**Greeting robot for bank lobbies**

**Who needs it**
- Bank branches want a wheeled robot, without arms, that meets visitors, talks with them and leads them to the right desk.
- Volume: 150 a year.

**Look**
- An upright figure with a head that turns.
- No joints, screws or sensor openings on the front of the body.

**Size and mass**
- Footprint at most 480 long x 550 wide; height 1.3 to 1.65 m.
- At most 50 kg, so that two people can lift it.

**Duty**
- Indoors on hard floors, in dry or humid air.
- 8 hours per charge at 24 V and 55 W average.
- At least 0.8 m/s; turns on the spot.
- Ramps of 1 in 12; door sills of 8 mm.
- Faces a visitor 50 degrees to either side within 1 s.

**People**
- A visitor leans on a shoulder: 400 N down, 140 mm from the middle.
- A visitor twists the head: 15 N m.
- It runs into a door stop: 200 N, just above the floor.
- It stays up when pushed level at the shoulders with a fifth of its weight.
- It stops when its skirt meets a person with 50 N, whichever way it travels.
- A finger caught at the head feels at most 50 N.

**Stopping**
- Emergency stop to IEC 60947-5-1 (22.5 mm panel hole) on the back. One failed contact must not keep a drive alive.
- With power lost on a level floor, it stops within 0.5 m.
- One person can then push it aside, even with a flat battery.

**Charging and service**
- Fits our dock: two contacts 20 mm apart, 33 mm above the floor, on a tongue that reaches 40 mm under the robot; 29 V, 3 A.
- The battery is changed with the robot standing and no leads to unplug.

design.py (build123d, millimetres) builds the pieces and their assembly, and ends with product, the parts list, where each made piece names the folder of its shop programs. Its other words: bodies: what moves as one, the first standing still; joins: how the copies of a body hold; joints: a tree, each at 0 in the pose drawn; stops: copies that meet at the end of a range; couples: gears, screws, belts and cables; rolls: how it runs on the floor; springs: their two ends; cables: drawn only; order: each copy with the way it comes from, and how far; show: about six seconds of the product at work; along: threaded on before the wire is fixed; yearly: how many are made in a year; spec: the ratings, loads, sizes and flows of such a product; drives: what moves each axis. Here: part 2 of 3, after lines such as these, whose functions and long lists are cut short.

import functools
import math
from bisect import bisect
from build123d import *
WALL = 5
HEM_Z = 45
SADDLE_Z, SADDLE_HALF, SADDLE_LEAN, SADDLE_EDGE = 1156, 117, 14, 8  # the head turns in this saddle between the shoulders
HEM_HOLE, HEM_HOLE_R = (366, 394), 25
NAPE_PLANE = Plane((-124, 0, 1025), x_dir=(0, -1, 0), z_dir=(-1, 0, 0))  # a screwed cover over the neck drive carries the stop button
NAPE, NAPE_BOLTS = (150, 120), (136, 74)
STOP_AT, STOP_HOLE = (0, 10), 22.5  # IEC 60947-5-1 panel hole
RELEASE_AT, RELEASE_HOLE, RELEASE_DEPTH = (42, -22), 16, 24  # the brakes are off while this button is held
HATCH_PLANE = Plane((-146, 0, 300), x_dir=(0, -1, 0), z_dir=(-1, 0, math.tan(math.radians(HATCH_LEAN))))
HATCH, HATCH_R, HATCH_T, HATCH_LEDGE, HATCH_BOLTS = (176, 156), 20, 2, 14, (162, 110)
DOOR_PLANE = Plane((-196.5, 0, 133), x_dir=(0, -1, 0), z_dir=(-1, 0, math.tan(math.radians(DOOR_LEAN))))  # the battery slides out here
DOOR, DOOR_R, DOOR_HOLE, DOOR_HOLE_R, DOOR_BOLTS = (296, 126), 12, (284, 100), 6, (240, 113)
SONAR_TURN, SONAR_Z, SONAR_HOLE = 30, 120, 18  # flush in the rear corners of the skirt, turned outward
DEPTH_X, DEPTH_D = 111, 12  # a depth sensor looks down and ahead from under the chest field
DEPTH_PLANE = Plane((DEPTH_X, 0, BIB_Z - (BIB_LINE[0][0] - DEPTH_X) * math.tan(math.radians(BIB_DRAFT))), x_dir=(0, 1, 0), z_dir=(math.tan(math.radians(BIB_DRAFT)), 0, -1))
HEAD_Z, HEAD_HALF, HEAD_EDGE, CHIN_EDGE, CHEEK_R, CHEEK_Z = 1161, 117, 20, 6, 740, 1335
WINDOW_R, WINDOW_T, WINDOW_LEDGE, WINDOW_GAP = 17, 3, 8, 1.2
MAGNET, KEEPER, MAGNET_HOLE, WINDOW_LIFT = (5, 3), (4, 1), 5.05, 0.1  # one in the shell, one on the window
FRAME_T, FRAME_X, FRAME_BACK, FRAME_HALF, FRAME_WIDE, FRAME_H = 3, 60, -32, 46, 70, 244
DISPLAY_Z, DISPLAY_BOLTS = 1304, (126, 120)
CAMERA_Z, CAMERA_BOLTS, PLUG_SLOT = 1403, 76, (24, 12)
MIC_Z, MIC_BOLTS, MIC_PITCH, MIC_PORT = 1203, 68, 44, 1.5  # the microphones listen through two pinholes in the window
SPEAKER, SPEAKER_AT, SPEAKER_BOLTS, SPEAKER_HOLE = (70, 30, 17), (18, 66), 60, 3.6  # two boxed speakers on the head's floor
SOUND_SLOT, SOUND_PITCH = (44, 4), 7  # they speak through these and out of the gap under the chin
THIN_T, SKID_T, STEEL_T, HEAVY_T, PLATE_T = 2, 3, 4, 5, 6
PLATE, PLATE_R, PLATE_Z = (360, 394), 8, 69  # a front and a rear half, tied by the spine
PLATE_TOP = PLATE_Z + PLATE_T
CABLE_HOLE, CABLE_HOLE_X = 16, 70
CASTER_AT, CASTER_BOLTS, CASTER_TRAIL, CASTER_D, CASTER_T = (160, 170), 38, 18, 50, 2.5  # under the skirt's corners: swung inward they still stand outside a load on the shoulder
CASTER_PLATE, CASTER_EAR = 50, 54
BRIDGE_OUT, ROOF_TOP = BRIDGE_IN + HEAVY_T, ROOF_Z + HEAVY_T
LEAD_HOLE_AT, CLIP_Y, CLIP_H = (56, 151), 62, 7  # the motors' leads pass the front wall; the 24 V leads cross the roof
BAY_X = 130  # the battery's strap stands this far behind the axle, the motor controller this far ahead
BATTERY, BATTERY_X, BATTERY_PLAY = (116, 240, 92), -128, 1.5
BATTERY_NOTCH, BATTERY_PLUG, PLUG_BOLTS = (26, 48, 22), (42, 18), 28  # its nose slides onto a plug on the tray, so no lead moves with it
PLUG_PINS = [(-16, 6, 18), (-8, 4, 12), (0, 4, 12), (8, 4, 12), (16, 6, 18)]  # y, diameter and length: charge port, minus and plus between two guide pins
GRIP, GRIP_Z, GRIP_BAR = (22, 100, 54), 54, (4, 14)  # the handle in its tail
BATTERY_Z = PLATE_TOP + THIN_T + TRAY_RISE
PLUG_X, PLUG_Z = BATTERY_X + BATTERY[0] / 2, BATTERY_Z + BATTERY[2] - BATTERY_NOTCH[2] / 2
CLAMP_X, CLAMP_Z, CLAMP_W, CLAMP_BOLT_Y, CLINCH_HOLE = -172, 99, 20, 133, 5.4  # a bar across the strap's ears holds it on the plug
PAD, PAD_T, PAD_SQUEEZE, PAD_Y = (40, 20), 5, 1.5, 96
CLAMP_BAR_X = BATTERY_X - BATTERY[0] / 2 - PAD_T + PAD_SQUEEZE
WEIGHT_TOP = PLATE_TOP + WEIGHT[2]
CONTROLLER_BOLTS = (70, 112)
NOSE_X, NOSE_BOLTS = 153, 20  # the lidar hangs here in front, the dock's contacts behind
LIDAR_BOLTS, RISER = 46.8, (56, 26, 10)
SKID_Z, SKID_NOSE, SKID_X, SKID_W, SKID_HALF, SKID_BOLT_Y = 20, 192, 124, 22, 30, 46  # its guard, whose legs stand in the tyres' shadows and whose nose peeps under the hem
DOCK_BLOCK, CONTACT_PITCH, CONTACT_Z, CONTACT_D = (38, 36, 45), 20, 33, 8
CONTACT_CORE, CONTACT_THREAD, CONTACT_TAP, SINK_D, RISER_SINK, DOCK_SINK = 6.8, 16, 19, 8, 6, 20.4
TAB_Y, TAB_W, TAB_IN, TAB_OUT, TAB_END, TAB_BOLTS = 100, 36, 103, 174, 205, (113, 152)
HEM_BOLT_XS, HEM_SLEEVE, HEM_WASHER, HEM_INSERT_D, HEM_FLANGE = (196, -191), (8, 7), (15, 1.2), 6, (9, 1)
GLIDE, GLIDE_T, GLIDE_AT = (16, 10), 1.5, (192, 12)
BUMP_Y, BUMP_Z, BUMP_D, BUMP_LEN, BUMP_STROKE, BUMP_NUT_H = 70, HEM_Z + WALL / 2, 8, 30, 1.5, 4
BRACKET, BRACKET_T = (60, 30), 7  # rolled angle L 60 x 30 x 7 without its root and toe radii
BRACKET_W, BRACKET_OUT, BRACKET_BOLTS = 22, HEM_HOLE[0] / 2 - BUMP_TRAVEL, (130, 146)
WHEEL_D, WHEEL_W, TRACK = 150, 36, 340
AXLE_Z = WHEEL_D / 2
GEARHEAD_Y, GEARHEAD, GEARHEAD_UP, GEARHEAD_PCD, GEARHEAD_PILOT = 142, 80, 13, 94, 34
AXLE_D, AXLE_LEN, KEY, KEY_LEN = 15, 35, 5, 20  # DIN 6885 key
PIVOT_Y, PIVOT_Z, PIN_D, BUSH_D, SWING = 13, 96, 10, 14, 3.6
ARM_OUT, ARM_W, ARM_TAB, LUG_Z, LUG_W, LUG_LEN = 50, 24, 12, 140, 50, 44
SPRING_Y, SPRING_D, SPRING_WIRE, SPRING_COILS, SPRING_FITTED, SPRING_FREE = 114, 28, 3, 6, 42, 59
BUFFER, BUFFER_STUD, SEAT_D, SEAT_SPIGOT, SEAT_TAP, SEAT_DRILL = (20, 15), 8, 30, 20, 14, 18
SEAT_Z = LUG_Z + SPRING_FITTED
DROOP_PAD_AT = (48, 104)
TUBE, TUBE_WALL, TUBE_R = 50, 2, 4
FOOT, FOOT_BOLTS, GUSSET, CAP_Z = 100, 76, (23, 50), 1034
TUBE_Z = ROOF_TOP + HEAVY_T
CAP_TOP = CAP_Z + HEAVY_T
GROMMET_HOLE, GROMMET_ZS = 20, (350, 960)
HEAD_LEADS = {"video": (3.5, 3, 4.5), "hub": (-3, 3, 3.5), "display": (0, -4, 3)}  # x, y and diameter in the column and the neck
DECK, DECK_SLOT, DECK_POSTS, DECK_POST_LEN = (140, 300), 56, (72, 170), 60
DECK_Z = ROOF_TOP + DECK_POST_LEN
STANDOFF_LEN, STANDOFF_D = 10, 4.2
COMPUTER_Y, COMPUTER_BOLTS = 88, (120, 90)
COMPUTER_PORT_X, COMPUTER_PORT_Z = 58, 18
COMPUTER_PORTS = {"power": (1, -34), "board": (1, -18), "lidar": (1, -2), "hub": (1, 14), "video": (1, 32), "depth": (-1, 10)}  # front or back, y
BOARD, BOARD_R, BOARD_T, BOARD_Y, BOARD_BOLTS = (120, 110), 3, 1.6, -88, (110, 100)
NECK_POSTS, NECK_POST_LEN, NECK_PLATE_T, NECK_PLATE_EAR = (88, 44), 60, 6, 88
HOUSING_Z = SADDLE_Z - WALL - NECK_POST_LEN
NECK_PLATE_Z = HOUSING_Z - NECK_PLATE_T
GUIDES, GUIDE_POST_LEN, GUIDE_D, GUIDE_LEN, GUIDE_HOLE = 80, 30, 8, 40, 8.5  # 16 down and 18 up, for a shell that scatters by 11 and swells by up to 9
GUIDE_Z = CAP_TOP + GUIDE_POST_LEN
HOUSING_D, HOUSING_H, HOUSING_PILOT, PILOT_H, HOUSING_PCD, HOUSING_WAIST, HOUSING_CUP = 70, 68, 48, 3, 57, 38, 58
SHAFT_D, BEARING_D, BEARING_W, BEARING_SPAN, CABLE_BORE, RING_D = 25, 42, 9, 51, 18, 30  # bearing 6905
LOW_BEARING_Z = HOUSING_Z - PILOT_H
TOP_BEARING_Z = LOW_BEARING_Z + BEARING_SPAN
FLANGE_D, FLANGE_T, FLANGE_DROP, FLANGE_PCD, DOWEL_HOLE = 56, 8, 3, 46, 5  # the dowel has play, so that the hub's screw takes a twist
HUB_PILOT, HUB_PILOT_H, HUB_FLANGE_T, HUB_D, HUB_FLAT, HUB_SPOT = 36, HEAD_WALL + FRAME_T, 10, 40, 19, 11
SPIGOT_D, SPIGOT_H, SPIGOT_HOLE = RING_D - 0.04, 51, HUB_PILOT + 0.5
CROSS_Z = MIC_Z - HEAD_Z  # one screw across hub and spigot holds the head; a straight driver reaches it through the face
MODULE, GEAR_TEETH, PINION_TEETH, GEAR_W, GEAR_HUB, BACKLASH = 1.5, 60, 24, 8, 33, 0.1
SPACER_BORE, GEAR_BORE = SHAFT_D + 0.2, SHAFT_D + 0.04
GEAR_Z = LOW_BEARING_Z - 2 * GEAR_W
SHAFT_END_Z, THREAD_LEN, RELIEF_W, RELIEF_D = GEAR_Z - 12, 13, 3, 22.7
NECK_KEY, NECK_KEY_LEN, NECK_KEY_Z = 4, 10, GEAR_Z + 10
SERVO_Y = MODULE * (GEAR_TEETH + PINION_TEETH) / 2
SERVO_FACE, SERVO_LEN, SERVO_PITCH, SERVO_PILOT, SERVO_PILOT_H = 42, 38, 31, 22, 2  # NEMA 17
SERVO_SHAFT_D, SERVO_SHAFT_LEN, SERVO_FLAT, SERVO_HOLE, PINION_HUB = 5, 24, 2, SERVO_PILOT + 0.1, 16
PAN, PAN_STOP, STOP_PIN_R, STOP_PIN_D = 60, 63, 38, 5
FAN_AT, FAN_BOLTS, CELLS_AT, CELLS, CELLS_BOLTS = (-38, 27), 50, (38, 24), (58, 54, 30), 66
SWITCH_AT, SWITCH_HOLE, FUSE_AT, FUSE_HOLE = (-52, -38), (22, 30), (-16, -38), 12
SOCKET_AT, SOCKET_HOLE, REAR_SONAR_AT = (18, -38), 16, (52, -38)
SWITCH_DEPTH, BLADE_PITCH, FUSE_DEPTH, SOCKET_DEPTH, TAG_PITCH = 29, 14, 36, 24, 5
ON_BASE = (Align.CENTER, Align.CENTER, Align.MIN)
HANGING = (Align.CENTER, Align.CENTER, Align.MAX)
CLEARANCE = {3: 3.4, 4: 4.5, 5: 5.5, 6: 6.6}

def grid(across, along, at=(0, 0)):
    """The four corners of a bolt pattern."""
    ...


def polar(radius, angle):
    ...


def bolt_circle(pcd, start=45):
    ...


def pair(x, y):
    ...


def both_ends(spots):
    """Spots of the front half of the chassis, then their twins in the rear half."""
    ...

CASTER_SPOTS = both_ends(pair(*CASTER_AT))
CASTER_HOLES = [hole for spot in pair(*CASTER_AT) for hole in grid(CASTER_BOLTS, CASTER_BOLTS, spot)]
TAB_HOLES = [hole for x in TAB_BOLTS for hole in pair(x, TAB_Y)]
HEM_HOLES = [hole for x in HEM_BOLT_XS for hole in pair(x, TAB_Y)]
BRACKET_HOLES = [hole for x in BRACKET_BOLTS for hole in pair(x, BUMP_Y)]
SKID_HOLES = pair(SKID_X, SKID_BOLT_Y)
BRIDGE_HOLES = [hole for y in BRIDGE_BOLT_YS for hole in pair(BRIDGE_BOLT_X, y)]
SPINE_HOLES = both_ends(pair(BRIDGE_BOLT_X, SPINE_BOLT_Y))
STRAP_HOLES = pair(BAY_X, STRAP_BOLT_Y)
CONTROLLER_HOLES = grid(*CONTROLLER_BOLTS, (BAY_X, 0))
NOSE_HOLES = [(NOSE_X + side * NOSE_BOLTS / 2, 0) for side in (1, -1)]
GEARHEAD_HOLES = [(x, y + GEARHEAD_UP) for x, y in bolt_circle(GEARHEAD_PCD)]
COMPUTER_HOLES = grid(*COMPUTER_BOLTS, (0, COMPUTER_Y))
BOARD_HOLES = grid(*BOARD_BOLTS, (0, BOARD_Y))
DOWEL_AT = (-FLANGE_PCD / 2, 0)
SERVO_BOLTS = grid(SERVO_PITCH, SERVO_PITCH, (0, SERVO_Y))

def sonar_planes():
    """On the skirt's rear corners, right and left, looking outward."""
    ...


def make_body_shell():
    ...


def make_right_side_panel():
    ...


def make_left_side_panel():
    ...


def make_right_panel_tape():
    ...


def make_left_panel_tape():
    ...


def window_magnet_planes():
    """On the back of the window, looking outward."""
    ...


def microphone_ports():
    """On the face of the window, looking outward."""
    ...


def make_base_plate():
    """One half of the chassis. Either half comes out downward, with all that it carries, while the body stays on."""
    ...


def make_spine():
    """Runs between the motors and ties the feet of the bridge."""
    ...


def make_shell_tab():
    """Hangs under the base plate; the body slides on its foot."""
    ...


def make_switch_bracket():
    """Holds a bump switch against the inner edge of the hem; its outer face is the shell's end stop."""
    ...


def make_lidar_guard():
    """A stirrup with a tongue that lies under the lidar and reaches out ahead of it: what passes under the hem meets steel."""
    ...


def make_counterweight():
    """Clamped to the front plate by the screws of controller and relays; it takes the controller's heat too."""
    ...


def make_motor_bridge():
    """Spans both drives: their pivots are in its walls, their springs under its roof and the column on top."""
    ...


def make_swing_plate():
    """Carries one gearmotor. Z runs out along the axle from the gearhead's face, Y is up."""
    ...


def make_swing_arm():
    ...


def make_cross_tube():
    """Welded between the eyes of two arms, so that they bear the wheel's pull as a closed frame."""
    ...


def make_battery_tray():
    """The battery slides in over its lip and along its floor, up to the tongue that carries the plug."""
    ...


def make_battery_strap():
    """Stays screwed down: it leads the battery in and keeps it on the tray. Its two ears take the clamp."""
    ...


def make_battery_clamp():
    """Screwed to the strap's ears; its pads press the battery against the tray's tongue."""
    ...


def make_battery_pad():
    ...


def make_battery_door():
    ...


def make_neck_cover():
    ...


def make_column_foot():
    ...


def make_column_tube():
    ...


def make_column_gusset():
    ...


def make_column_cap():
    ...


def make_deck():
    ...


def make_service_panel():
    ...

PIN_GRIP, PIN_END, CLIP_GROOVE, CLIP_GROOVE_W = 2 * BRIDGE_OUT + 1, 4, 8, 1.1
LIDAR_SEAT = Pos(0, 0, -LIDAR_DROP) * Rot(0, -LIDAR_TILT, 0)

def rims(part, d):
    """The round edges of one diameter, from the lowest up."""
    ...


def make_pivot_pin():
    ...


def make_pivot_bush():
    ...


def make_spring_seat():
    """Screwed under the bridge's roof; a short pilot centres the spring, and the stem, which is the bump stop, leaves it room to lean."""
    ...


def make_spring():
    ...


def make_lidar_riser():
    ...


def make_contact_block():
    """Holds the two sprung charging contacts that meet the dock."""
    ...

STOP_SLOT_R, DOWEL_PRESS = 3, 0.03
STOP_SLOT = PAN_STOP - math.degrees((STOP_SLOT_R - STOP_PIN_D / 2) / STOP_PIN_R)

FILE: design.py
def make_neck_plate():
    with BuildPart() as part:
        with BuildSketch():
            with Locations((0, -FOOT / 2)):
                RectangleRounded(FOOT, FOOT / 2 + NECK_PLATE_EAR, 10, align=(Align.CENTER, Align.MIN))
            SlotArc(Edge.make_circle(STOP_PIN_R, start_angle=270 - STOP_SLOT, end_angle=270 + STOP_SLOT), 2 * STOP_SLOT_R, mode=Mode.SUBTRACT)
        extrude(amount=NECK_PLATE_T)
        Hole(HOUSING_PILOT / 2)
        with Locations((0, SERVO_Y)):
            Hole(SERVO_HOLE / 2)
        with Locations(bolt_circle(HOUSING_PCD)):
            Hole(CLEARANCE[5] / 2)
        with Locations(grid(GUIDES, GUIDES)):
            Hole(GUIDE_HOLE / 2)
        with Locations(grid(*NECK_POSTS)):
            Hole(4 / 2)
        with Locations(SERVO_BOLTS):
            Hole(CLEARANCE[3] / 2)
        chamfer(rims(part, HOUSING_PILOT)[-1], 0.5)
    return part.part


HOUSING_TAP, HOUSING_DRILL, PILOT_PLAY, BEARING_SEAT = 12, 16, 0.06, BEARING_D - 0.02  # seat N7


def make_neck_housing():
    low, top = -PILOT_H, TOP_BEARING_Z - HOUSING_Z
    with BuildPart() as part:
        Cylinder(HOUSING_D / 2, HOUSING_H, align=ON_BASE)
        Cylinder((HOUSING_PILOT - PILOT_PLAY) / 2, PILOT_H, align=HANGING)
        Hole(HOUSING_WAIST / 2)
        with Locations((0, 0, low), (0, 0, top)):
            Cylinder(BEARING_SEAT / 2, BEARING_W, align=ON_BASE, mode=Mode.SUBTRACT)
        with Locations((0, 0, top + BEARING_W)):
            Cylinder(HOUSING_CUP / 2, HOUSING_H, align=ON_BASE, mode=Mode.SUBTRACT)  # overlaps the shaft's flange against dust
        chamfer([rims(part, BEARING_SEAT)[0], rims(part, BEARING_SEAT)[-1], rims(part, HOUSING_PILOT - PILOT_PLAY)[0], rims(part, HOUSING_D)[-1]], 0.5)
        with Locations(bolt_circle(HOUSING_PCD)):
            Cylinder(5 / 2, HOUSING_TAP, align=ON_BASE, mode=Mode.SUBTRACT)
            Cylinder(4.2 / 2, HOUSING_DRILL, align=ON_BASE, mode=Mode.SUBTRACT)
    return part.part


NECK_KEY_FLOOR = SHAFT_D / 2 - NECK_KEY / 2


def make_neck_shaft():
    """Z = 0 is the shoulder that the head's hub stands on."""
    shoulder, end = TOP_BEARING_Z + BEARING_W - HEAD_Z, SHAFT_END_Z - HEAD_Z
    with BuildPart() as part:
        Cylinder(SPIGOT_D / 2, SPIGOT_H, align=ON_BASE)
        Cylinder(HUB_PILOT / 2, FLANGE_DROP, align=HANGING)
        with Locations((0, 0, -FLANGE_DROP)):
            Cylinder(FLANGE_D / 2, FLANGE_T, align=HANGING)
        Cylinder(RING_D / 2, -shoulder, align=HANGING)
        Cylinder(SHAFT_D / 2, -end, align=HANGING)
        with BuildSketch(Plane.XY.offset(end + THREAD_LEN)):
            Circle(SHAFT_D)
            Circle(RELIEF_D / 2, mode=Mode.SUBTRACT)  # relief of the M25 x 1.5 thread
        extrude(amount=RELIEF_W, mode=Mode.SUBTRACT)
        Hole(CABLE_BORE / 2)
        chamfer(rims(part, SHAFT_D)[0], 1)
        chamfer([rims(part, SPIGOT_D)[-1], *rims(part, CABLE_BORE)], 0.5)
        with BuildSketch(Plane.YZ.offset(NECK_KEY_FLOOR)):
            with Locations((0, NECK_KEY_Z - HEAD_Z)):
                SlotOverall(NECK_KEY_LEN, NECK_KEY, rotation=90)
        extrude(amount=NECK_KEY, mode=Mode.SUBTRACT)
        with Locations(Plane.YZ * Pos(0, CROSS_Z)):
            Cylinder(5 / 2, SPIGOT_D, align=ON_BASE, mode=Mode.SUBTRACT)
        with Locations(DOWEL_AT):
            Hole((3 - DOWEL_PRESS) / 2)
    return part.part


def make_head_hub():
    """Screwed into the head from below; it slips over the shaft's spigot."""
    with BuildPart() as part:
        Cylinder(HUB_PILOT / 2, HUB_PILOT_H, align=ON_BASE)
        with Locations((0, 0, HUB_PILOT_H)):
            Cylinder(FLANGE_D / 2, HUB_FLANGE_T, align=ON_BASE)
            Cylinder(HUB_D / 2, SPIGOT_H - HUB_PILOT_H, align=ON_BASE)
        Hole(RING_D / 2)
        chamfer([rims(part, RING_D)[0], rims(part, HUB_PILOT)[0]], 0.8)
        with Locations(bolt_circle(FLANGE_PCD)):
            Hole(4 / 2)
        with Locations(Plane.YZ * Pos(0, CROSS_Z)):
            Cylinder(CLEARANCE[5] / 2, HUB_D, align=ON_BASE, mode=Mode.SUBTRACT)
        with Locations(Plane.YZ.offset(HUB_FLAT) * Pos(0, CROSS_Z)):
            Cylinder(HUB_SPOT / 2, HUB_D, align=ON_BASE, mode=Mode.SUBTRACT)
    return part.part


def make_bearing_spacer():
    with BuildPart() as part:
        Cylinder(RING_D / 2, BEARING_SPAN - BEARING_W, align=ON_BASE)
        Hole(SPACER_BORE / 2)
    return part.part


def gear_outline(teeth):
    """Involute teeth, 20 degrees; the first stands on X."""
    pitch, pressure = MODULE * teeth / 2, math.radians(20)
    base, root, tip = pitch * math.cos(pressure), pitch - 1.25 * MODULE, pitch + MODULE

    def flank(radius, side, centre):
        roll = math.acos(min(base / radius, 1))
        half = (math.pi / 2 - BACKLASH / MODULE) / teeth + math.tan(pressure) - pressure - math.tan(roll) + roll
        return polar(radius, centre + side * math.degrees(half))

    with BuildSketch() as sketch:
        with BuildLine():
            for k in range(teeth):
                centre, following = 360 * k / teeth, 360 * (k + 1) / teeth
                for side in (-1, 1):
                    ThreePointArc([flank(r, side, centre) for r in (root, pitch, tip)])
                Line(flank(tip, -1, centre), flank(tip, 1, centre))
                Line(flank(root, 1, centre), flank(root, -1, following))
        make_face()
    return sketch.sketch


GEAR_KEYWAY = SHAFT_D / 2 + NECK_KEY / 2 + 0.2


def make_pan_gear():
    with BuildPart() as part:
        extrude(gear_outline(GEAR_TEETH), amount=GEAR_W)
        Cylinder(GEAR_HUB / 2, 2 * GEAR_W, align=ON_BASE)
        Hole(GEAR_BORE / 2)
        chamfer(rims(part, GEAR_BORE)[-1], 0.5)
        Box(GEAR_KEYWAY, NECK_KEY, 2 * GEAR_W, align=(Align.MIN, Align.CENTER, Align.MIN), mode=Mode.SUBTRACT)
        with Locations((0, -STOP_PIN_R)):
            Hole((STOP_PIN_D - DOWEL_PRESS) / 2)
    return part.part


PINION_W, PINION_Z = GEAR_W + 1, GEAR_Z - 0.5
PINION_H, PINION_SCREW_Z = HOUSING_Z - SERVO_PILOT_H - 0.5 - PINION_Z, PINION_W + 2.5


def make_pan_pinion():
    with BuildPart() as part:
        extrude(gear_outline(PINION_TEETH), amount=PINION_W)
        Cylinder(PINION_HUB / 2, PINION_H, align=ON_BASE)
        Hole(SERVO_SHAFT_D / 2)
        chamfer(rims(part, SERVO_SHAFT_D)[-1], 0.5)
        with Locations(Plane.ZX * Pos(PINION_SCREW_Z, 0)):
            Cylinder(3 / 2, PINION_HUB, align=ON_BASE, mode=Mode.SUBTRACT)  # a set screw bears on the shaft's flat
    return part.part


def make_control_board():
    with BuildPart() as part:
        with BuildSketch():
            RectangleRounded(*BOARD, BOARD_R)
        extrude(amount=BOARD_T)
        with Locations(grid(*BOARD_BOLTS)):
            Hole(3.2 / 2)
    return part.part


# ---- Bought units


def ring(outside, bore, height, start=0):
    with BuildPart() as part:
        with BuildSketch(Plane.XY.offset(start)):
            Circle(outside / 2)
            if bore:
                Circle(bore / 2, mode=Mode.SUBTRACT)
        extrude(amount=height)
    return part.part


def block(width, length, radius, start, end, at=(0, 0)):
    with BuildPart() as part:
        with BuildSketch(Plane.XY.offset(start)):
            with Locations(at):
                RectangleRounded(width, length, radius)
        extrude(amount=end - start)
    return part.part


# Catalogue sizes, all
GEARHEAD_LEN, MOTOR_LEN, BRAKE_LEN, ENCODER_LEN, AXLE_KEY_AT, AXLE_KEYSEAT, WASHER_T = 46, 47, 14, 12, 22, 3, 1.5
PHASE_AT, BRAKE_AT, ENCODER_AT = (66, 130), (42, 122), (29, 118)  # y and z of the motor's sockets
STRIP_AT, SIGNAL_AT, CONTROLLER_FOOT = (-20, 35), (22, 32), 3  # x and height of the controller's terminals
RELAY_REACH, RELAY_BLADES, RELAY_H = 26, 16, 37
LIDAR_EAR, LIDAR_SOCKET, SERVO_SOCKET = 3, (-23, 10, -11), (-25, 0, 32)
SONAR_DEPTH, CONTACT_LEN, DRIVER_DEPTH, FAN_DEPTH, SOCKET_H = 18, 40, 14, 15, 6
GUARD_T, LOCK_WASHER_T, BEZEL_T, DEPTH_LEN = 1.6, 1.8, 1, 32
EAR_T, NUT_H = 2, 10  # mounting ears of the electronics; the neck's shaft nut
WHEEL_AT = TRACK / 2 - GEARHEAD_Y
HUB_END = AXLE_LEN + 0.5


def make_gearmotor():
    """80 mm frame: gearhead, brushless motor, spring-applied brake and encoder cap."""
    motor_end, middle = -GEARHEAD_LEN - MOTOR_LEN, (0, GEARHEAD_UP)
    with BuildPart() as part:
        add(block(GEARHEAD, GEARHEAD, 5, -GEARHEAD_LEN, 0, middle))
        add(block(GEARHEAD, GEARHEAD, 5, -GEARHEAD_LEN - 10, -GEARHEAD_LEN - 1, middle))
        with Locations(middle):
            add(ring(GEARHEAD - 4, 0, MOTOR_LEN, motor_end))
            add(ring(60, 0, BRAKE_LEN, motor_end - BRAKE_LEN))
            add(ring(52, 0, ENCODER_LEN, motor_end - BRAKE_LEN - ENCODER_LEN))
        with Locations([(0, z - AXLE_Z - 5, y - GEARHEAD_Y) for y, z in (PHASE_AT, BRAKE_AT, ENCODER_AT)]):
            Box(14, 10, 10)  # keyed sockets of the phases, the brake and the encoder
        Cylinder(GEARHEAD_PILOT / 2, STEEL_T, align=ON_BASE)
        add(ring(20.2, 0, 30.1, -24.1), mode=Mode.SUBTRACT)
        with Locations(GEARHEAD_HOLES):
            Hole(6 / 2, 12)
    return part.part


def make_gearmotor_shaft():
    with BuildPart() as part:
        add(ring(20, 0, 32, -24))
        Cylinder(AXLE_D / 2, AXLE_LEN, align=ON_BASE)
        chamfer(rims(part, AXLE_D)[-1], 0.5)
        with BuildSketch(Plane.YZ.offset(AXLE_D / 2 - AXLE_KEYSEAT)):
            with Locations((0, AXLE_KEY_AT)):
                SlotOverall(KEY_LEN, KEY, rotation=90)
        extrude(amount=KEY, mode=Mode.SUBTRACT)
        with Locations((0, 0, AXLE_LEN)):
            Hole(5 / 2, 13)
    return part.part


def make_wheel_hub():
    with BuildPart() as part:
        add(ring(WHEEL_D - 30, WHEEL_D - 38, WHEEL_W, WHEEL_AT - WHEEL_W / 2))
        add(ring(WHEEL_D - 34, 0, 6, WHEEL_AT - 3))
        add(ring(36, 0, HUB_END - 8, 8))
        Hole(AXLE_D / 2 + 0.02)
        Box(AXLE_D / 2 + 2.3, KEY, 3 * AXLE_LEN, align=(Align.MIN, Align.CENTER, Align.CENTER), mode=Mode.SUBTRACT)
        with PolarLocations(37, 6):
            Hole(12)
    return part.part


def make_wheel_tyre():
    with BuildPart() as part:
        add(ring(WHEEL_D, WHEEL_D - 30, WHEEL_W, WHEEL_AT - WHEEL_W / 2))
        fillet(rims(part, WHEEL_D), 12)
    return part.part


def make_key(width, length):
    """DIN 6885 A, lying along Z with its back on x = 0."""
    with BuildPart() as part:
        with BuildSketch(Plane.YZ):
            SlotOverall(length, width, rotation=90)
        extrude(amount=width)
    return part.part


def make_caster_plate():
    with BuildPart() as part:
        add(block(CASTER_PLATE, CASTER_PLATE, 6, PLATE_Z - CASTER_T, PLATE_Z))
        add(ring(42, 0, 7, PLATE_Z - 9))
        add(ring(10, 0, 8, PLATE_Z - 17))
        add(ring(18, 0, 2, PLATE_Z - 17))
        with Locations(grid(CASTER_BOLTS, CASTER_BOLTS)):
            Hole(5.5 / 2)
    return part.part


def make_caster_fork():
    axle, top = (-CASTER_TRAIL, CASTER_D / 2), PLATE_Z - 9.1
    with BuildPart() as part:
        with BuildSketch(Plane.XZ) as leg:
            Polygon((-16, top), (16, top), (14, top - 14), (axle[0] + 5, axle[1] - 7), (axle[0] - 9, axle[1] - 5), align=None)
            fillet(leg.vertices().sort_by(Axis.Y)[:2], 5)
        extrude(amount=12.5, both=True)
        Box(100, 21, 2 * (top - 3), mode=Mode.SUBTRACT)
        add(ring(42, 0, 5.8, top - 5.8))
        Hole(10.1 / 2)
        with Locations(Plane.XZ * Pos(axle)):
            Cylinder(3, 27)
    return part.part


def make_caster_wheel():
    with BuildPart() as part:
        add(ring(CASTER_D, 0, 19, -9.5))
        fillet(part.edges().filter_by(GeomType.CIRCLE), 6)
        Cylinder(7, 20.6)
        Hole(6.1 / 2)
    return part.part


def make_buffer():
    with BuildPart() as part:
        Cylinder(BUFFER[0] / 2, BUFFER[1], align=ON_BASE)
        Cylinder(6 / 2, BUFFER_STUD, align=HANGING)
    return part.part


def make_droop_pad():
    with BuildPart() as part:
        Cone(4.2, 5, 3, align=HANGING)
    return part.part


def make_battery():
    with BuildPart() as part:
        Box(*BATTERY, align=ON_BASE)
        fillet(part.edges(), 4)
        with Locations((BATTERY[0] / 2 - BATTERY_NOTCH[0], 0, PLUG_Z - BATTERY_Z)):
            Box(*BATTERY_NOTCH, align=(Align.MIN, Align.CENTER, Align.CENTER), mode=Mode.SUBTRACT)
            for y, d, length in PLUG_PINS:
                with Locations(Pos(0, y) * Rot(0, 90, 0)):
                    Hole(d / 2, length + 1)  # sunk contacts and guide bushes
        with Locations((-BATTERY[0] / 2, 0, GRIP_Z)):
            Box(*GRIP, align=(Align.MIN, Align.CENTER, Align.CENTER), mode=Mode.SUBTRACT)
            Box(GRIP_BAR[0], GRIP[1] + 24, GRIP_BAR[1], align=(Align.MAX, Align.CENTER, Align.CENTER))
    return part.part


def make_battery_plug():
    """Z runs from the tray's tongue into the battery. Its insert floats, and the tapered guide pins centre it."""
    with BuildPart() as part:
        add(block(*BATTERY_PLUG[::-1], 2, 0, BATTERY_NOTCH[0]))
        for y, d, length in PLUG_PINS:
            with Locations((0, y, BATTERY_NOTCH[0] + length - d)):
                Cylinder(d / 2, length - d, align=HANGING)
                Cone(d / 2, 1, d, align=ON_BASE)
        with Locations(pair(0, PLUG_BOLTS / 2)):
            Hole(4 / 2, 8)
    return part.part


def make_bump_switch():
    """A threaded stop with a sprung plunger, whose tip is at Z = 0."""
    with BuildPart() as part:
        add(ring(BUMP_D, 0, BUMP_LEN - BUMP_STROKE, -BUMP_LEN))
        Cylinder(2, BUMP_STROKE, align=HANGING)
    return part.part


def make_release_cells():
    with BuildPart() as part:
        add(block(*CELLS[:2], 3, -CELLS[2], 0))
        add(block(16, CELLS_BOLTS + 10, 4, -EAR_T, 0))
        with Locations(pair(0, CELLS_BOLTS / 2)):
            Hole(CLEARANCE[3] / 2)
    return part.part


def make_motor_controller():
    with BuildPart() as part:
        add(block(83, 123, 3, 0, CONTROLLER_FOOT))
        add(block(83, 100, 3, CONTROLLER_FOOT, 25))
        with Locations((STRIP_AT[0], 0)):
            Box(14, 88, STRIP_AT[1], align=ON_BASE)  # terminal strip
        with Locations((SIGNAL_AT[0], 0)):
            Box(10, 70, SIGNAL_AT[1], align=ON_BASE)  # encoder and serial sockets
        with Locations(grid(*CONTROLLER_BOLTS)):
            Hole(CLEARANCE[4] / 2)
    return part.part


def make_stop_relay():
    with BuildPart() as part:
        add(block(14, 24, 3, 0, THIN_T, (0, -5)))
        add(block(28, 28, 2, 0, 26, (0, -RELAY_REACH)))
        with Locations(grid(RELAY_BLADES, RELAY_BLADES, (0, -RELAY_REACH))):
            Box(6.3, 0.8, RELAY_H, align=ON_BASE)  # 6.3 blades
        Hole(CLEARANCE[5] / 2)
    return part.part


def make_lidar():
    """Hangs upside down and scans through the gap under the hem."""
    with BuildPart() as part:
        add(block(38.6, 38.6, 5, -22, 0))
        add(block(54, 9, 4, -LIDAR_EAR, 0))
        add(ring(35.3, 0, 13, -35))
        with Locations(LIDAR_SOCKET):
            Box(6, 8, 6, align=(Align.MIN, Align.CENTER, Align.CENTER))  # keyed socket
        with GridLocations(LIDAR_BOLTS, 0, 2, 1):
            Hole(CLEARANCE[3] / 2)
    return part.part


def make_sonar():
    with BuildPart() as part:
        add(ring(14, 0, 14 + BEZEL_T, -14))
        add(block(8, 6, 1, -SONAR_DEPTH, -14))  # keyed socket
    return part.part


def make_sonar_sleeve():
    with BuildPart() as part:
        add(ring(SONAR_HOLE + 2, 13.6, BEZEL_T))
        add(ring(SONAR_HOLE + 0.4, 13.6, 8, -8))
    return part.part


def make_depth_sensor():
    with BuildPart() as part:
        add(ring(DEPTH_D + 4, 0, BEZEL_T))
        add(ring(DEPTH_D - 0.2, 0, DEPTH_LEN - SOCKET_H, SOCKET_H - DEPTH_LEN))
        add(block(8, 6, 1, -DEPTH_LEN, SOCKET_H - DEPTH_LEN))  # keyed socket
        with Locations((0, 0, -WALL - 0.1)):
            Box(DEPTH_D + 0.8, 3, 2, align=HANGING)  # snap catches
    return part.part


def make_dock_contact():
    with BuildPart() as part:
        with BuildSketch():
            RegularPolygon(5, 6, major_radius=False)
        extrude(amount=3)
        add(ring(CONTACT_D, 0, CONTACT_THREAD, -CONTACT_THREAD))
        add(ring(6, 0, 48, -34))
        fillet(rims(part, 6)[-1], 2)
        add(ring(3, 0, 6, -CONTACT_LEN))
    return part.part


def make_computer():
    with BuildPart() as part:
        add(block(130, 104, 4, 0, EAR_T))
        add(block(108, 104, 4, EAR_T, 34))
        with Locations((0, 0, 34)):
            with GridLocations(0, 8, 1, 12):
                Box(100, 3, 8, align=ON_BASE)  # cooling fins
        with Locations([(way * (COMPUTER_PORT_X - 4), y, COMPUTER_PORT_Z) for way, y in COMPUTER_PORTS.values()]):
            Box(8, 13, 7)  # keyed sockets
        with Locations(grid(*COMPUTER_BOLTS)):
            Hole(CLEARANCE[3] / 2)
    return part.part


def make_servo():
    """A short stepper motor with its encoder and driver under the rear cap."""
    with BuildPart() as part:
        add(block(SERVO_FACE, SERVO_FACE, 4, 0, SERVO_LEN))
        Cylinder(SERVO_PILOT / 2, SERVO_PILOT_H, align=HANGING)
        with Locations(SERVO_SOCKET):
            Box(6, 10, 6, align=(Align.MIN, Align.CENTER, Align.CENTER))  # keyed bus socket
        add([ring(SERVO_SHAFT_D + 0.1, 0, -SERVO_PILOT_H), ring(20.2, 0, 20.2)], mode=Mode.SUBTRACT)
        with Locations(grid(SERVO_PITCH, SERVO_PITCH)):
            Hole(3 / 2, 5)
    return part.part


def make_servo_shaft():
    with BuildPart() as part:
        add(ring(20, 0, 20, 0.1))
        add(ring(SERVO_SHAFT_D, 0, SERVO_SHAFT_LEN + 1, -SERVO_SHAFT_LEN))
        with Locations((0, SERVO_FLAT, -SERVO_SHAFT_LEN)):
            Box(SERVO_SHAFT_D, 1, 20, align=(Align.CENTER, Align.MIN, Align.MIN), mode=Mode.SUBTRACT)
    return part.part


def make_bearing_inner():
    return ring(GEAR_HUB + 0.4, SHAFT_D, BEARING_W)


def make_bearing_outer():
    return ring(BEARING_D, GEAR_HUB + 0.6, BEARING_W)


def make_shaft_nut():
    with BuildPart() as part:
        add(ring(38, SHAFT_D, NUT_H))
        with PolarLocations(19, 4):
            Box(4, 5, 30, mode=Mode.SUBTRACT)
    return part.part


def make_display():
    with BuildPart() as part:
        add(block(115, 184, 2, 0, 6))
        add(block(DISPLAY_BOLTS[0] + 10, DISPLAY_BOLTS[1] + 10, 3, 0, EAR_T))
        add(block(66, 96, 2, -DRIVER_DEPTH, 0))  # driver board with a USB hub
        with Locations(grid(*DISPLAY_BOLTS)):
            Hole(CLEARANCE[3] / 2)
    return part.part


def make_camera():
    with BuildPart() as part:
        add(block(CAMERA_BOLTS + 10, 12, 2, 0, EAR_T))
        add(block(62, 16, 3, 0, 11, (0, 3)))
        add(block(12, 7, 1, -SOCKET_H, 0, (0, -2)))  # keyed socket
        with Locations((0, 3, 11), (-21, 3, 11), (21, 3, 11)):
            Cylinder(5, 3, align=ON_BASE)  # colour lens between the two depth lenses
        with GridLocations(CAMERA_BOLTS, 0, 2, 1):
            Hole(CLEARANCE[3] / 2)
    return part.part


def make_microphones():
    """A boot on each microphone reaches to its port in the window."""
    seat = FACE * Pos(0, MIC_Z)
    with BuildPart() as part:
        add(block(MIC_BOLTS + 10, 12, 2, 0, EAR_T))
        add(block(12, 7, 1, -SOCKET_H, 0))  # keyed socket
        with GridLocations(MIC_PITCH, 0, 2, 1):
            Cylinder(3, 20, align=ON_BASE)
        split(bisect_by=Plane(seat.inverse() * microphone_ports()[0].offset(-WINDOW_T - 0.05).location), keep=Keep.BOTTOM)
        with GridLocations(MIC_PITCH, 0, 2, 1):
            with Locations((0, 0, EAR_T)):
                Cylinder(1, 20, align=ON_BASE, mode=Mode.SUBTRACT)
        with GridLocations(MIC_BOLTS, 0, 2, 1):
            Hole(CLEARANCE[3] / 2)
    return part.part


def make_stop_button():
    with BuildPart() as part:
        add(ring(22, 0, 20, -20))
        add(ring(30, 0, 10))
        add(ring(20, 0, 8, 10))
        add(ring(40, 0, 12, 18))
        fillet(rims(part, 40)[-1], 8)
    return part.part


def make_stop_contacts():
    with BuildPart() as part:
        add(ring(30, 22, 10, -10))
        add(block(30, 40, 3, -44, -10))
        add(ring(22, 0, 8, -18), mode=Mode.SUBTRACT)
    return part.part


def make_fan():
    with BuildPart() as part:
        add(block(60, 60, 4, -FAN_DEPTH, 0))
        Hole(57 / 2)
        add(ring(26, 0, FAN_DEPTH - 1, -FAN_DEPTH))
        with Locations((0, 0, -FAN_DEPTH)):
            with PolarLocations(0, 2):
                Box(58, 2, 2, align=ON_BASE)
        with Locations((0, 0, -7)):
            with PolarLocations(19.5, 7):
                Box(15, 1, 12, rotation=(45, 0, 0))
        with Locations(grid(FAN_BOLTS, FAN_BOLTS)):
            Hole(CLEARANCE[3] / 2)
    return part.part


def make_fan_guard():
    with BuildPart() as part:
        with BuildSketch():
            for d in (54, 40, 26, 12):
                Circle(d / 2)
                Circle(d / 2 - GUARD_T, mode=Mode.SUBTRACT)
            with PolarLocations(0, 2, 45, 180):
                Rectangle(FAN_BOLTS * math.sqrt(2), GUARD_T)
            with Locations(grid(FAN_BOLTS, FAN_BOLTS)):
                Circle(3.6)
                Circle(CLEARANCE[3] / 2, mode=Mode.SUBTRACT)
        extrude(amount=-GUARD_T)
    return part.part


def make_speaker():
    """An oval cone in a closed box; its face is at Z = 0."""
    with BuildPart() as part:
        add(block(*SPEAKER[:2], 4, 0, SPEAKER[2]))
        add(block(SOUND_SLOT[0] + 2, SPEAKER[1] - 6, 6, 0, 3), mode=Mode.SUBTRACT)
        with GridLocations(SPEAKER_BOLTS, 0, 2, 1):
            Hole(3 / 2, 8)
    return part.part


def make_main_switch():
    wide, high = SWITCH_HOLE
    with BuildPart() as part:
        add(block(wide + 3, high + 3, 1, 0, 2))
        add(block(wide - 4, high - 6, 2, 2, 6))
        add(block(wide - 0.3, high - 0.3, 0.5, -20, 0))
        with Locations((0, 0, -HATCH_T)):
            Box(8, high + 0.8, 2, align=HANGING)  # snap catches
        with GridLocations(0, BLADE_PITCH, 1, 2):
            Box(6.3, 0.8, SWITCH_DEPTH, align=HANGING)
    return part.part


def make_panel_fitting(thread, depth):
    """A fuse holder or a socket that is fixed by a nut behind the panel."""
    with BuildPart() as part:
        add(ring(thread + 4, 0, 3))
        add(ring(thread - 1, 0, 6, 3))
        add(ring(thread, 0, 13, -13))
        add(ring(thread - 2, 0, depth - 19, 6 - depth))
        with GridLocations(TAG_PITCH, 0, 2, 1):
            Box(0.8, 4.8, depth, align=HANGING)  # 4.8 blades
    return part.part


def make_grommet(hole, wall):
    with BuildPart() as part:
        add(ring(hole, hole - 4, wall, -wall))
        add(ring(hole + 4, hole - 4, 2))
        add(ring(hole + 2, hole - 4, 2, -wall - 2))
    return part.part


def make_cable_grip():
    """Slit to take cables that have their plugs on; it bears the weight of the head's three."""
    with BuildPart() as part:
        add(make_grommet(GROMMET_HOLE, HEAVY_T))
        Cylinder(GROMMET_HOLE / 2 - 1, HEAVY_T, align=HANGING)
        for x, y, d in HEAD_LEADS.values():
            with Locations((x, y)):
                Hole(d / 2)
    return part.part

def make_cable_clip():
    with BuildPart() as part:
        add(block(19, 19, 2, 0, 3))
        with BuildSketch(Plane.YZ):
            with Locations((0, CLIP_H)):
                Circle(CLIP_H - 2.5)
                Circle(1.8, mode=Mode.SUBTRACT)
        extrude(amount=2.5, both=True)
    return part.part


# ---- Standard fasteners


def make_cap_screw(d, length):
    head, key = {4: (7, 3), 5: (8.5, 4), 6: (10, 5)}[d]
    with BuildPart() as part:
        Cylinder(head / 2, d, align=ON_BASE)
        Cylinder(d / 2, length, align=HANGING)
        with BuildSketch(Plane.XY.offset(d)):
            RegularPolygon(key / 2, 6, major_radius=False)
        extrude(amount=-0.55 * d, mode=Mode.SUBTRACT)
    return part.part


def make_button_screw(d, length):
    head, key = {3: (5.7, 2), 4: (7.6, 2.5), 5: (9.5, 3), 6: (10.5, 4)}[d]
    with BuildPart() as part:
        Cylinder(head / 2, 0.55 * d, align=ON_BASE)
        fillet(part.edges().sort_by(Axis.Z)[-1], 0.45 * d)
        Cylinder(d / 2, length, align=HANGING)
        with BuildSketch(Plane.XY.offset(0.55 * d)):
            RegularPolygon(key / 2, 6, major_radius=False)
        extrude(amount=-0.35 * d, mode=Mode.SUBTRACT)
    return part.part


def make_set_screw(d, length):
    with BuildPart() as part:
        Cylinder(d / 2, length, align=HANGING)
        with BuildSketch():
            RegularPolygon(d / 4, 6, major_radius=False)
        extrude(amount=-0.65 * d, mode=Mode.SUBTRACT)
    return part.part


def make_hem_insert():
    """M5, drawn in from inside: when the robot is lifted by its shell, the chassis hangs on the flanges."""
    with BuildPart() as part:
        add(ring(HEM_INSERT_D, 5, WALL))
        add(ring(HEM_FLANGE[0], 5, HEM_FLANGE[1], WALL))
    return part.part


def make_clinch_nut():
    """M4."""
    with BuildPart() as part:
        add(ring(7.9, 4, 2))
        add(ring(CLINCH_HOLE, 4, -0.9))
    return part.part


def make_nut(d, flats, height):
    with BuildPart() as part:
        with BuildSketch():
            RegularPolygon(flats / 2, 6, major_radius=False)
            Circle(d / 2, mode=Mode.SUBTRACT)
        extrude(amount=height)
    return part.part


def make_lock_nut():
    """M3, with a nylon ring."""
    with BuildPart() as part:
        add(make_nut(3, 5.5, 2.4))
        add(ring(5.2, 3, 1.6, 2.4))
    return part.part


def make_hex_post(d, flats, length, stud):
    with BuildPart() as part:
        with BuildSketch():
            RegularPolygon(flats / 2, 6, major_radius=False)
        extrude(amount=length)
        Cylinder(d / 2, stud, align=HANGING)
        with Locations((0, 0, length)):
            Hole(d / 2, 12)
    return part.part


def make_shoulder_screw():
    """ISO 7379, M6; Z = 0 is the end of its shoulder."""
    with BuildPart() as part:
        Cylinder(6 / 2, 11, align=HANGING)
        Cylinder(GUIDE_D / 2, GUIDE_LEN, align=ON_BASE)
        add(ring(13, 0, 5.5, GUIDE_LEN))
        with BuildSketch(Plane.XY.offset(GUIDE_LEN + 5.5)):
            RegularPolygon(4 / 2, 6, major_radius=False)
        extrude(amount=-3.3, mode=Mode.SUBTRACT)
    return part.part


def make_dowel(d, length):
    with BuildPart() as part:
        Cylinder(d / 2, length, align=ON_BASE)
        chamfer(part.edges().filter_by(GeomType.CIRCLE), d / 10)
    return part.part


def make_e_clip():
    with BuildPart() as part:
        add(ring(16, 8, 1))
        Box(8, 7, 2, align=(Align.MIN, Align.CENTER, Align.MIN), mode=Mode.SUBTRACT)
    return part.part


# ---- Places

SIDES = [Rot(0, 0, 0), Rot(0, 0, 180)]  # left and right, or front and rear
DRIVES = [side * Plane((0, GEARHEAD_Y, AXLE_Z), x_dir=(-1, 0, 0), z_dir=(0, 1, 0)).location for side in SIDES]
TABS = [side * Pos(0, y, PLATE_Z) for side in SIDES for y in (TAB_Y, -TAB_Y)]
PANEL = HATCH_PLANE.location
PANEL_FACE = PANEL * Pos(0, 0, HATCH_T)
SONARS = [plane.location for plane in sonar_planes()] + [PANEL_FACE * Pos(REAR_SONAR_AT)]
DOOR_SEAT = DOOR_PLANE.location
NAPE_SEAT = NAPE_PLANE.location
NAPE_FACE = NAPE_SEAT * Pos(0, 0, HATCH_T)
LIDAR = Pos(NOSE_X, 0, PLATE_Z) * LIDAR_SEAT
PLUG = Location((PLUG_X, 0, PLUG_Z), (0, -90, 0))
CLAMP = Location((CLAMP_X, 0, CLAMP_Z), (0, -90, 0))
RELAYS = [Pos(x, y, WEIGHT_TOP) * side for (x, y), side in zip(STRAP_HOLES, SIDES)]
PINION = Pos(0, SERVO_Y, 0) * Rot(0, 0, 180 / PINION_TEETH)
FACE = Plane.YZ.offset(FRAME_X - FRAME_T + STANDOFF_LEN).location
UPWARD = Rot(180, 0, 0)
STANDOFF_TOP = DECK_Z + STANDOFF_LEN
COVER_MAGNETS = [plane.location for plane in window_magnet_planes()]

if __name__ == "__main__":
    m3x10, m3x25 = (make_button_screw(3, length) for length in (10, 25))
    m5x8, m5x10, m5x12, m5x16, m5x25 = (make_button_screw(5, length) for length in (8, 10, 12, 16, 25))
    m4x8, m4x12, m6x12, m6x16 = make_button_screw(4, 8), make_button_screw(4, 12), make_button_screw(6, 12), make_button_screw(6, 16)
    m4x16, m4x25, m4x30, column_screw = *(make_button_screw(4, length) for length in (16, 25)), make_cap_screw(4, 30), make_cap_screw(5, 10)
    m3_nut, m6_nut, standoff, guide_screw = make_lock_nut(), make_nut(6, 10, 3), ring(STANDOFF_D, 3, STANDOFF_LEN), make_shoulder_screw()
    magnet, keeper, lock_washer = ring(MAGNET[0], 0, MAGNET[1]), ring(KEEPER[0], 0, KEEPER[1]), ring(9, 5.4, LOCK_WASHER_T)
    plate, cross_tube, cable_clip, relay, battery_pad = make_base_plate(), make_cross_tube(), make_cable_clip(), make_stop_relay(), make_battery_pad()
    spine_grommet, bridge_grommet = make_grommet(CABLE_HOLE, PLATE_T), make_grommet(GROMMET_HOLE, HEAVY_T)
    tab, sonar, sleeve, contact = make_shell_tab(), make_sonar(), make_sonar_sleeve(), make_dock_contact()
    caster_plate, caster_fork, caster_wheel = make_caster_plate(), make_caster_fork(), make_caster_wheel()
    swing, arm, bush, pin, clip = make_swing_plate(), make_swing_arm(), make_pivot_bush(), make_pivot_pin(), make_e_clip()
    motor, motor_shaft, hub, tyre, key = make_gearmotor(), make_gearmotor_shaft(), make_wheel_hub(), make_wheel_tyre(), make_key(KEY, KEY_LEN)
    spring, seat, buffer, pad = make_spring(), make_spring_seat(), make_buffer(), make_droop_pad()
    gusset, grommet, inner, outer = make_column_gusset(), make_grommet(GROMMET_HOLE, TUBE_WALL), make_bearing_inner(), make_bearing_outer()
    deck_post, neck_post, guide_post = make_hex_post(4, 7, DECK_POST_LEN, 6), make_hex_post(4, 7, NECK_POST_LEN, 6), make_hex_post(6, 10, GUIDE_POST_LEN, 8)
    hem_insert, panel_insert, wheel_washer = make_hem_insert(), ring(5, 4, WALL, -WALL), ring(20, 5.3, WASHER_T)
    hem_sleeve, hem_washer, glide = ring(HEM_SLEEVE[0], 5.3, HEM_SLEEVE[1]), ring(HEM_WASHER[0], 5.3, HEM_WASHER[1]), block(*GLIDE, 2, 0, GLIDE_T)
    bracket, bump_switch, m8_nut, clinch_nut, speaker = make_switch_bracket(), make_bump_switch(), make_nut(BUMP_D, 13, BUMP_NUT_H), make_clinch_nut(), make_speaker()
    assembly = Compound(children=[
        *[side * Pos(0, 0, PLATE_Z) * plate for side in SIDES],  # Base plate
        Location((0, 0, PLATE_Z)) * make_spine(),  # Spine-1
        *[Location((x, y, PLATE_Z)) * UPWARD * m5x12 for x, y in SPINE_HOLES],  # Spine screw
        *[Location((way * CABLE_HOLE_X, 0, PLATE_TOP)) * spine_grommet for way in (1, -1)],  # Spine grommet
        *[Location(spot) * caster_plate for spot in CASTER_SPOTS],  # Caster plate
        *[Location(spot) * caster_fork for spot in CASTER_SPOTS],  # Caster fork
        *[Location((x - CASTER_TRAIL, y, CASTER_D / 2), (90, 0, 0)) * caster_wheel for x, y in CASTER_SPOTS],  # Caster wheel
        *[Location((x, y, PLATE_Z - CASTER_T)) * UPWARD * m5x8 for x, y in both_ends(CASTER_HOLES)],  # Caster screw
        *[place * tab for place in TABS],  # Shell tab
        *[Location((x, y, PLATE_Z - STEEL_T)) * UPWARD * m5x10 for x, y in both_ends(TAB_HOLES)],  # Tab screw
        *[place * Pos(x, y, HEM_Z - GLIDE_T - PLATE_Z) * glide for place in TABS for x, y in pair(*GLIDE_AT)],  # Glide
        *[Location((BRACKET_OUT, side * BUMP_Y, PLATE_Z), (0, 180, 0)) * bracket for side in (1, -1)],  # Switch bracket
        *[Location((x, y, PLATE_Z - BRACKET_T)) * UPWARD * m5x12 for x, y in BRACKET_HOLES],  # Bracket screw
        *[Location((HEM_HOLE[0] / 2, side * BUMP_Y, BUMP_Z), (0, 90, 0)) * bump_switch for side in (1, -1)],  # Bump switch
        *[Location((BRACKET_OUT - BRACKET_T - BUMP_NUT_H, side * BUMP_Y, BUMP_Z), (0, 90, 0)) * m8_nut for side in (1, -1)],  # Switch nut
        *[place * sleeve for place in SONARS],  # Sonar sleeve
        *[place * sonar for place in SONARS],  # Sonar
        Location((NOSE_X, 0, PLATE_Z)) * make_lidar_riser(),  # Lidar riser-1
        *[Location((x, y, PLATE_Z - RISER[2] + RISER_SINK)) * UPWARD * m4x8 for x, y in NOSE_HOLES],  # Riser screw
        LIDAR * make_lidar(),  # Lidar-1
        *[LIDAR * Pos(side * LIDAR_BOLTS / 2, 0, -LIDAR_EAR) * UPWARD * m3x10 for side in (1, -1)],  # Lidar screw
        Location((SKID_X, 0, PLATE_Z)) * make_lidar_guard(),  # Lidar guard-1
        *[Location((x, y, PLATE_Z - SKID_T)) * UPWARD * m4x8 for x, y in SKID_HOLES],  # Guard screw
        Location((-NOSE_X, 0, PLATE_Z)) * make_contact_block(),  # Contact block-1
        *[Location((-x, y, PLATE_Z - DOCK_BLOCK[2] + DOCK_SINK)) * UPWARD * m4x30 for x, y in NOSE_HOLES],  # Block screw
        *[Location((-NOSE_X - DOCK_BLOCK[0] / 2, side * CONTACT_PITCH / 2, CONTACT_Z), (0, -90, 0)) * contact for side in (1, -1)],  # Dock contact
        *[side * Pos(way * DROOP_PAD_AT[0], DROOP_PAD_AT[1], PLATE_TOP) * UPWARD * pad for side in SIDES for way in (1, -1)],  # Droop pad
        *[place * swing for place in DRIVES],  # Swing plate
        *[side * Pos(way * (ARM_OUT - HEAVY_T / 2) - HEAVY_T / 2, PIVOT_Y, PIVOT_Z) * Plane.YZ.location * arm for side in SIDES for way in (1, -1)],  # Swing arm
        *[side * Pos(0, PIVOT_Y, PIVOT_Z) * Rot(0, 90, 0) * cross_tube for side in SIDES],  # Cross tube
        *[side * Pos(way * ARM_OUT, PIVOT_Y, PIVOT_Z) * Rot(0, way * 90, 0) * bush for side in SIDES for way in (1, -1)],  # Pivot bush
        *[place * motor for place in DRIVES],  # Gearmotor
        *[place * motor_shaft for place in DRIVES],  # Gearmotor shaft
        *[place * Pos(x, y, STEEL_T) * m6x12 for place in DRIVES for x, y in GEARHEAD_HOLES],  # Gearmotor screw
        *[place * Pos(AXLE_D / 2 - AXLE_KEYSEAT, 0, AXLE_KEY_AT) * key for place in DRIVES],  # Wheel key
        *[place * hub for place in DRIVES],  # Wheel hub
        *[place * tyre for place in DRIVES],  # Tyre
        *[place * Pos(0, 0, HUB_END) * wheel_washer for place in DRIVES],  # Wheel washer
        *[place * Pos(0, 0, HUB_END + WASHER_T) * lock_washer for place in DRIVES],  # Lock washer
        *[place * Pos(0, 0, HUB_END + WASHER_T + LOCK_WASHER_T) * m5x12 for place in DRIVES],  # Wheel screw
        *[side * Pos(0, SPRING_Y, LUG_Z) * buffer for side in SIDES],  # Buffer
        *[side * Pos(0, SPRING_Y, LUG_Z - STEEL_T) * UPWARD * m6_nut for side in SIDES],  # Buffer nut
        *[side * Pos(0, SPRING_Y, LUG_Z) * spring for side in SIDES],  # Spring
        *[side * Pos(0, SPRING_Y, SEAT_Z) * seat for side in SIDES],  # Spring seat
        *[side * Pos(0, SPRING_Y, ROOF_TOP) * m6x16 for side in SIDES],  # Seat screw
        Location((0, 0, PLATE_TOP)) * make_motor_bridge(),  # Motor bridge-1
        *[Location((BRIDGE_OUT, side * LEAD_HOLE_AT[0], LEAD_HOLE_AT[1]), (0, 90, 0)) * bridge_grommet for side in (1, -1)],  # Bridge grommet
        *[Location((0, side * CLIP_Y, ROOF_TOP)) * cable_clip for side in (1, -1)],  # Cable clip
        *[Location((x, y, PLATE_Z)) * UPWARD * m5x12 for x, y in both_ends(BRIDGE_HOLES)],  # Bridge screw
        *[Location((0, side * PIVOT_Y, PIVOT_Z), (0, 90, 0)) * pin for side in (1, -1)],  # Pivot pin
        *[side * Pos(PIN_GRIP / 2 + 0.05, y, PIVOT_Z) * Rot(0, 90, 0) * clip for side in SIDES for y in (PIVOT_Y, -PIVOT_Y)],  # Pin clip
        Location((0, 0, PLATE_TOP)) * make_counterweight(),  # Counterweight-1
        Location((BAY_X, 0, WEIGHT_TOP)) * make_motor_controller(),  # Motor controller-1
        *[Location((x, y, WEIGHT_TOP + CONTROLLER_FOOT)) * m4x25 for x, y in CONTROLLER_HOLES],  # Controller screw
        *[place * relay for place in RELAYS],  # Stop relay
        *[place * Pos(0, 0, THIN_T) * m5x25 for place in RELAYS],  # Relay screw
        Location((-BAY_X, 0, PLATE_TOP)) * make_battery_tray(),  # Battery tray-1
        Location((BATTERY_X, 0, BATTERY_Z)) * make_battery(),  # Battery-1
        Location((-BAY_X, 0, PLATE_TOP + THIN_T)) * make_battery_strap(),  # Battery strap-1
        *[Location((-x, y, PLATE_TOP + 2 * THIN_T)) * m5x10 for x, y in STRAP_HOLES],  # Strap screw
        PLUG * make_battery_plug(),  # Battery plug-1
        *[PLUG * Pos(x, y, -THIN_T) * UPWARD * m4x8 for x, y in pair(0, PLUG_BOLTS / 2)],  # Plug screw
        *[CLAMP * Pos(x, y, -THIN_T) * UPWARD * clinch_nut for x, y in pair(0, CLAMP_BOLT_Y)],  # Strap nut
        CLAMP * make_battery_clamp(),  # Battery clamp-1
        *[Location((CLAMP_BAR_X, side * PAD_Y, CLAMP_Z), (0, 90, 90)) * battery_pad for side in (1, -1)],  # Battery pad
        *[CLAMP * Pos(x, y, THIN_T) * m4x8 for x, y in pair(0, CLAMP_BOLT_Y)],  # Clamp screw
        Location((0, 0, ROOF_TOP)) * make_column_foot(),  # Column foot-1
        Location((0, 0, TUBE_Z)) * make_column_tube(),  # Column tube-1
        *[Rot(0, 0, 90 * k) * Pos(TUBE / 2, 0, TUBE_Z) * Rot(90, 0, 0) * gusset for k in range(4)],  # Column gusset
        Location((0, 0, CAP_Z)) * make_column_cap(),  # Column cap-1
        Location((0, 0, CAP_TOP)) * make_cable_grip(),  # Cable grip-1
        *[Location((x, y, TUBE_Z)) * column_screw for x, y in grid(FOOT_BOLTS, FOOT_BOLTS)],  # Column screw
        *[side * Pos(0, TUBE / 2, z) * Rot(-90, 0, 0) * grommet for side in SIDES for z in GROMMET_ZS],  # Grommet
        *[Location((x, y, ROOF_TOP)) * deck_post for x, y in grid(*DECK_POSTS)],  # Deck post
        Location((0, 0, DECK_Z)) * make_deck(),  # Deck-1
        *[Location((x, y, DECK_Z)) * standoff for x, y in COMPUTER_HOLES + BOARD_HOLES],  # Deck standoff
        *[Location((x, y, DECK_Z + THIN_T)) * m4x8 for x, y in grid(*DECK_POSTS)],  # Deck screw
        Location((0, COMPUTER_Y, STANDOFF_TOP)) * make_computer(),  # Computer-1
        *[Location((x, y, STANDOFF_TOP + EAR_T)) * m3x10 for x, y in COMPUTER_HOLES],  # Computer screw
        Location((0, BOARD_Y, STANDOFF_TOP)) * make_control_board(),  # Control board-1
        *[Location((x, y, STANDOFF_TOP + BOARD_T)) * m3x10 for x, y in BOARD_HOLES],  # Board screw
        *[Location((x, y, CAP_TOP)) * guide_post for x, y in grid(GUIDES, GUIDES)],  # Guide post
        *[Location((x, y, GUIDE_Z)) * guide_screw for x, y in grid(GUIDES, GUIDES)],  # Guide screw
        Location((0, 0, NECK_PLATE_Z)) * make_neck_plate(),  # Neck plate-1
        *[Location((x, y, HOUSING_Z)) * neck_post for x, y in grid(*NECK_POSTS)],  # Neck post
        *[Location((x, y, SADDLE_Z)) * m4x12 for x, y in grid(*NECK_POSTS)],  # Saddle screw
        Location((0, 0, HOUSING_Z)) * make_neck_housing(),  # Neck housing-1
        *[Location((x, y, NECK_PLATE_Z)) * UPWARD * m5x16 for x, y in bolt_circle(HOUSING_PCD)],  # Housing screw
        *[Location((0, 0, z)) * outer for z in (LOW_BEARING_Z, TOP_BEARING_Z)],  # Neck bearing outer
        *[Location((0, 0, z)) * inner for z in (LOW_BEARING_Z, TOP_BEARING_Z)],  # Neck bearing inner
        Location((0, 0, LOW_BEARING_Z + BEARING_W)) * make_bearing_spacer(),  # Bearing spacer-1
        Location((0, 0, HEAD_Z)) * make_neck_shaft(),  # Neck shaft-1
        Location((*DOWEL_AT, HEAD_Z - 9)) * make_dowel(3, 16),  # Head dowel-1
        Location((NECK_KEY_FLOOR, 0, NECK_KEY_Z)) * make_key(NECK_KEY, NECK_KEY_LEN),  # Gear key-1
        Location((0, 0, GEAR_Z)) * make_pan_gear(),  # Pan gear-1
        Location((0, -STOP_PIN_R, GEAR_Z + 1)) * make_dowel(STOP_PIN_D, 16),  # Stop pin-1
        Location((0, 0, GEAR_Z - NUT_H)) * make_shaft_nut(),  # Shaft nut-1
        Location((0, SERVO_Y, HOUSING_Z)) * make_servo(),  # Pan servo-1
        PINION * Pos(0, 0, HOUSING_Z) * make_servo_shaft(),  # Servo shaft-1
        *[Location((x, y, NECK_PLATE_Z)) * UPWARD * m3x10 for x, y in SERVO_BOLTS],  # Servo screw
        PINION * Pos(0, 0, PINION_Z) * make_pan_pinion(),  # Pan pinion-1
        PINION * Pos(0, SERVO_FLAT + 6, PINION_Z + PINION_SCREW_Z) * Rot(-90, 0, 0) * make_set_screw(3, 6),  # Pinion screw-1
        Location((0, 0, 0)) * make_body_shell(),  # Body shell-1
        *[Location((x, y, HEM_Z)) * hem_insert for x, y in HEM_HOLES],  # Hem insert
        *[Location((x, y, HEM_Z)) * UPWARD * hem_sleeve for x, y in HEM_HOLES],  # Hem sleeve
        *[Location((x, y, HEM_Z - HEM_SLEEVE[1])) * UPWARD * hem_washer for x, y in HEM_HOLES],  # Hem washer
        *[Location((x, y, HEM_Z - HEM_SLEEVE[1] - HEM_WASHER[1])) * UPWARD * m5x16 for x, y in HEM_HOLES],  # Hem screw
        Location((0, 0, 0)) * make_left_panel_tape(),  # Left panel tape-1
        Location((0, 0, 0)) * make_right_panel_tape(),  # Right panel tape-1
        Location((0, 0, 0)) * make_left_side_panel(),  # Left side panel-1
        Location((0, 0, 0)) * make_right_side_panel(),  # Right side panel-1
        *[place * Pos(0, 0, -KEEPER[1] - MAGNET[1]) * magnet for place in COVER_MAGNETS],  # Shell magnet
        *[place * Pos(0, 0, -KEEPER[1]) * keeper for place in COVER_MAGNETS],  # Cover magnet
        *[NAPE_SEAT * Pos(spot) * panel_insert for spot in grid(*NAPE_BOLTS)],  # Cover insert
        NAPE_SEAT * make_neck_cover(),  # Neck cover-1
        *[NAPE_FACE * Pos(spot) * m4x8 for spot in grid(*NAPE_BOLTS)],  # Cover screw
        NAPE_FACE * Pos(STOP_AT) * make_stop_button(),  # Stop button-1
        NAPE_SEAT * Pos(STOP_AT) * make_stop_contacts(),  # Stop contacts-1
        NAPE_FACE * Pos(RELEASE_AT) * make_panel_fitting(RELEASE_HOLE, RELEASE_DEPTH),  # Release button-1
        NAPE_SEAT * Pos(RELEASE_AT) * UPWARD * make_nut(RELEASE_HOLE, 24, 8),  # Button nut-1
        DEPTH_PLANE.location * make_depth_sensor(),  # Depth sensor-1
        *[PANEL * Pos(spot) * panel_insert for spot in grid(*HATCH_BOLTS)],  # Panel insert
        *[DOOR_SEAT * Pos(spot) * panel_insert for spot in grid(*DOOR_BOLTS)],  # Door insert
        DOOR_SEAT * make_battery_door(),  # Battery door-1
        *[DOOR_SEAT * Pos(x, y, HATCH_T) * m4x8 for x, y in grid(*DOOR_BOLTS)],  # Door screw
        PANEL * make_service_panel(),  # Service panel-1
        *[PANEL_FACE * Pos(spot) * m4x8 for spot in grid(*HATCH_BOLTS)],  # Panel screw
        PANEL * Pos(FAN_AT) * make_fan(),  # Fan-1
        PANEL * Pos(*FAN_AT, -FAN_DEPTH) * make_fan_guard(),  # Fan guard-1
        *[PANEL_FACE * Pos(spot) * m3x25 for spot in grid(FAN_BOLTS, FAN_BOLTS, FAN_AT)],  # Fan screw
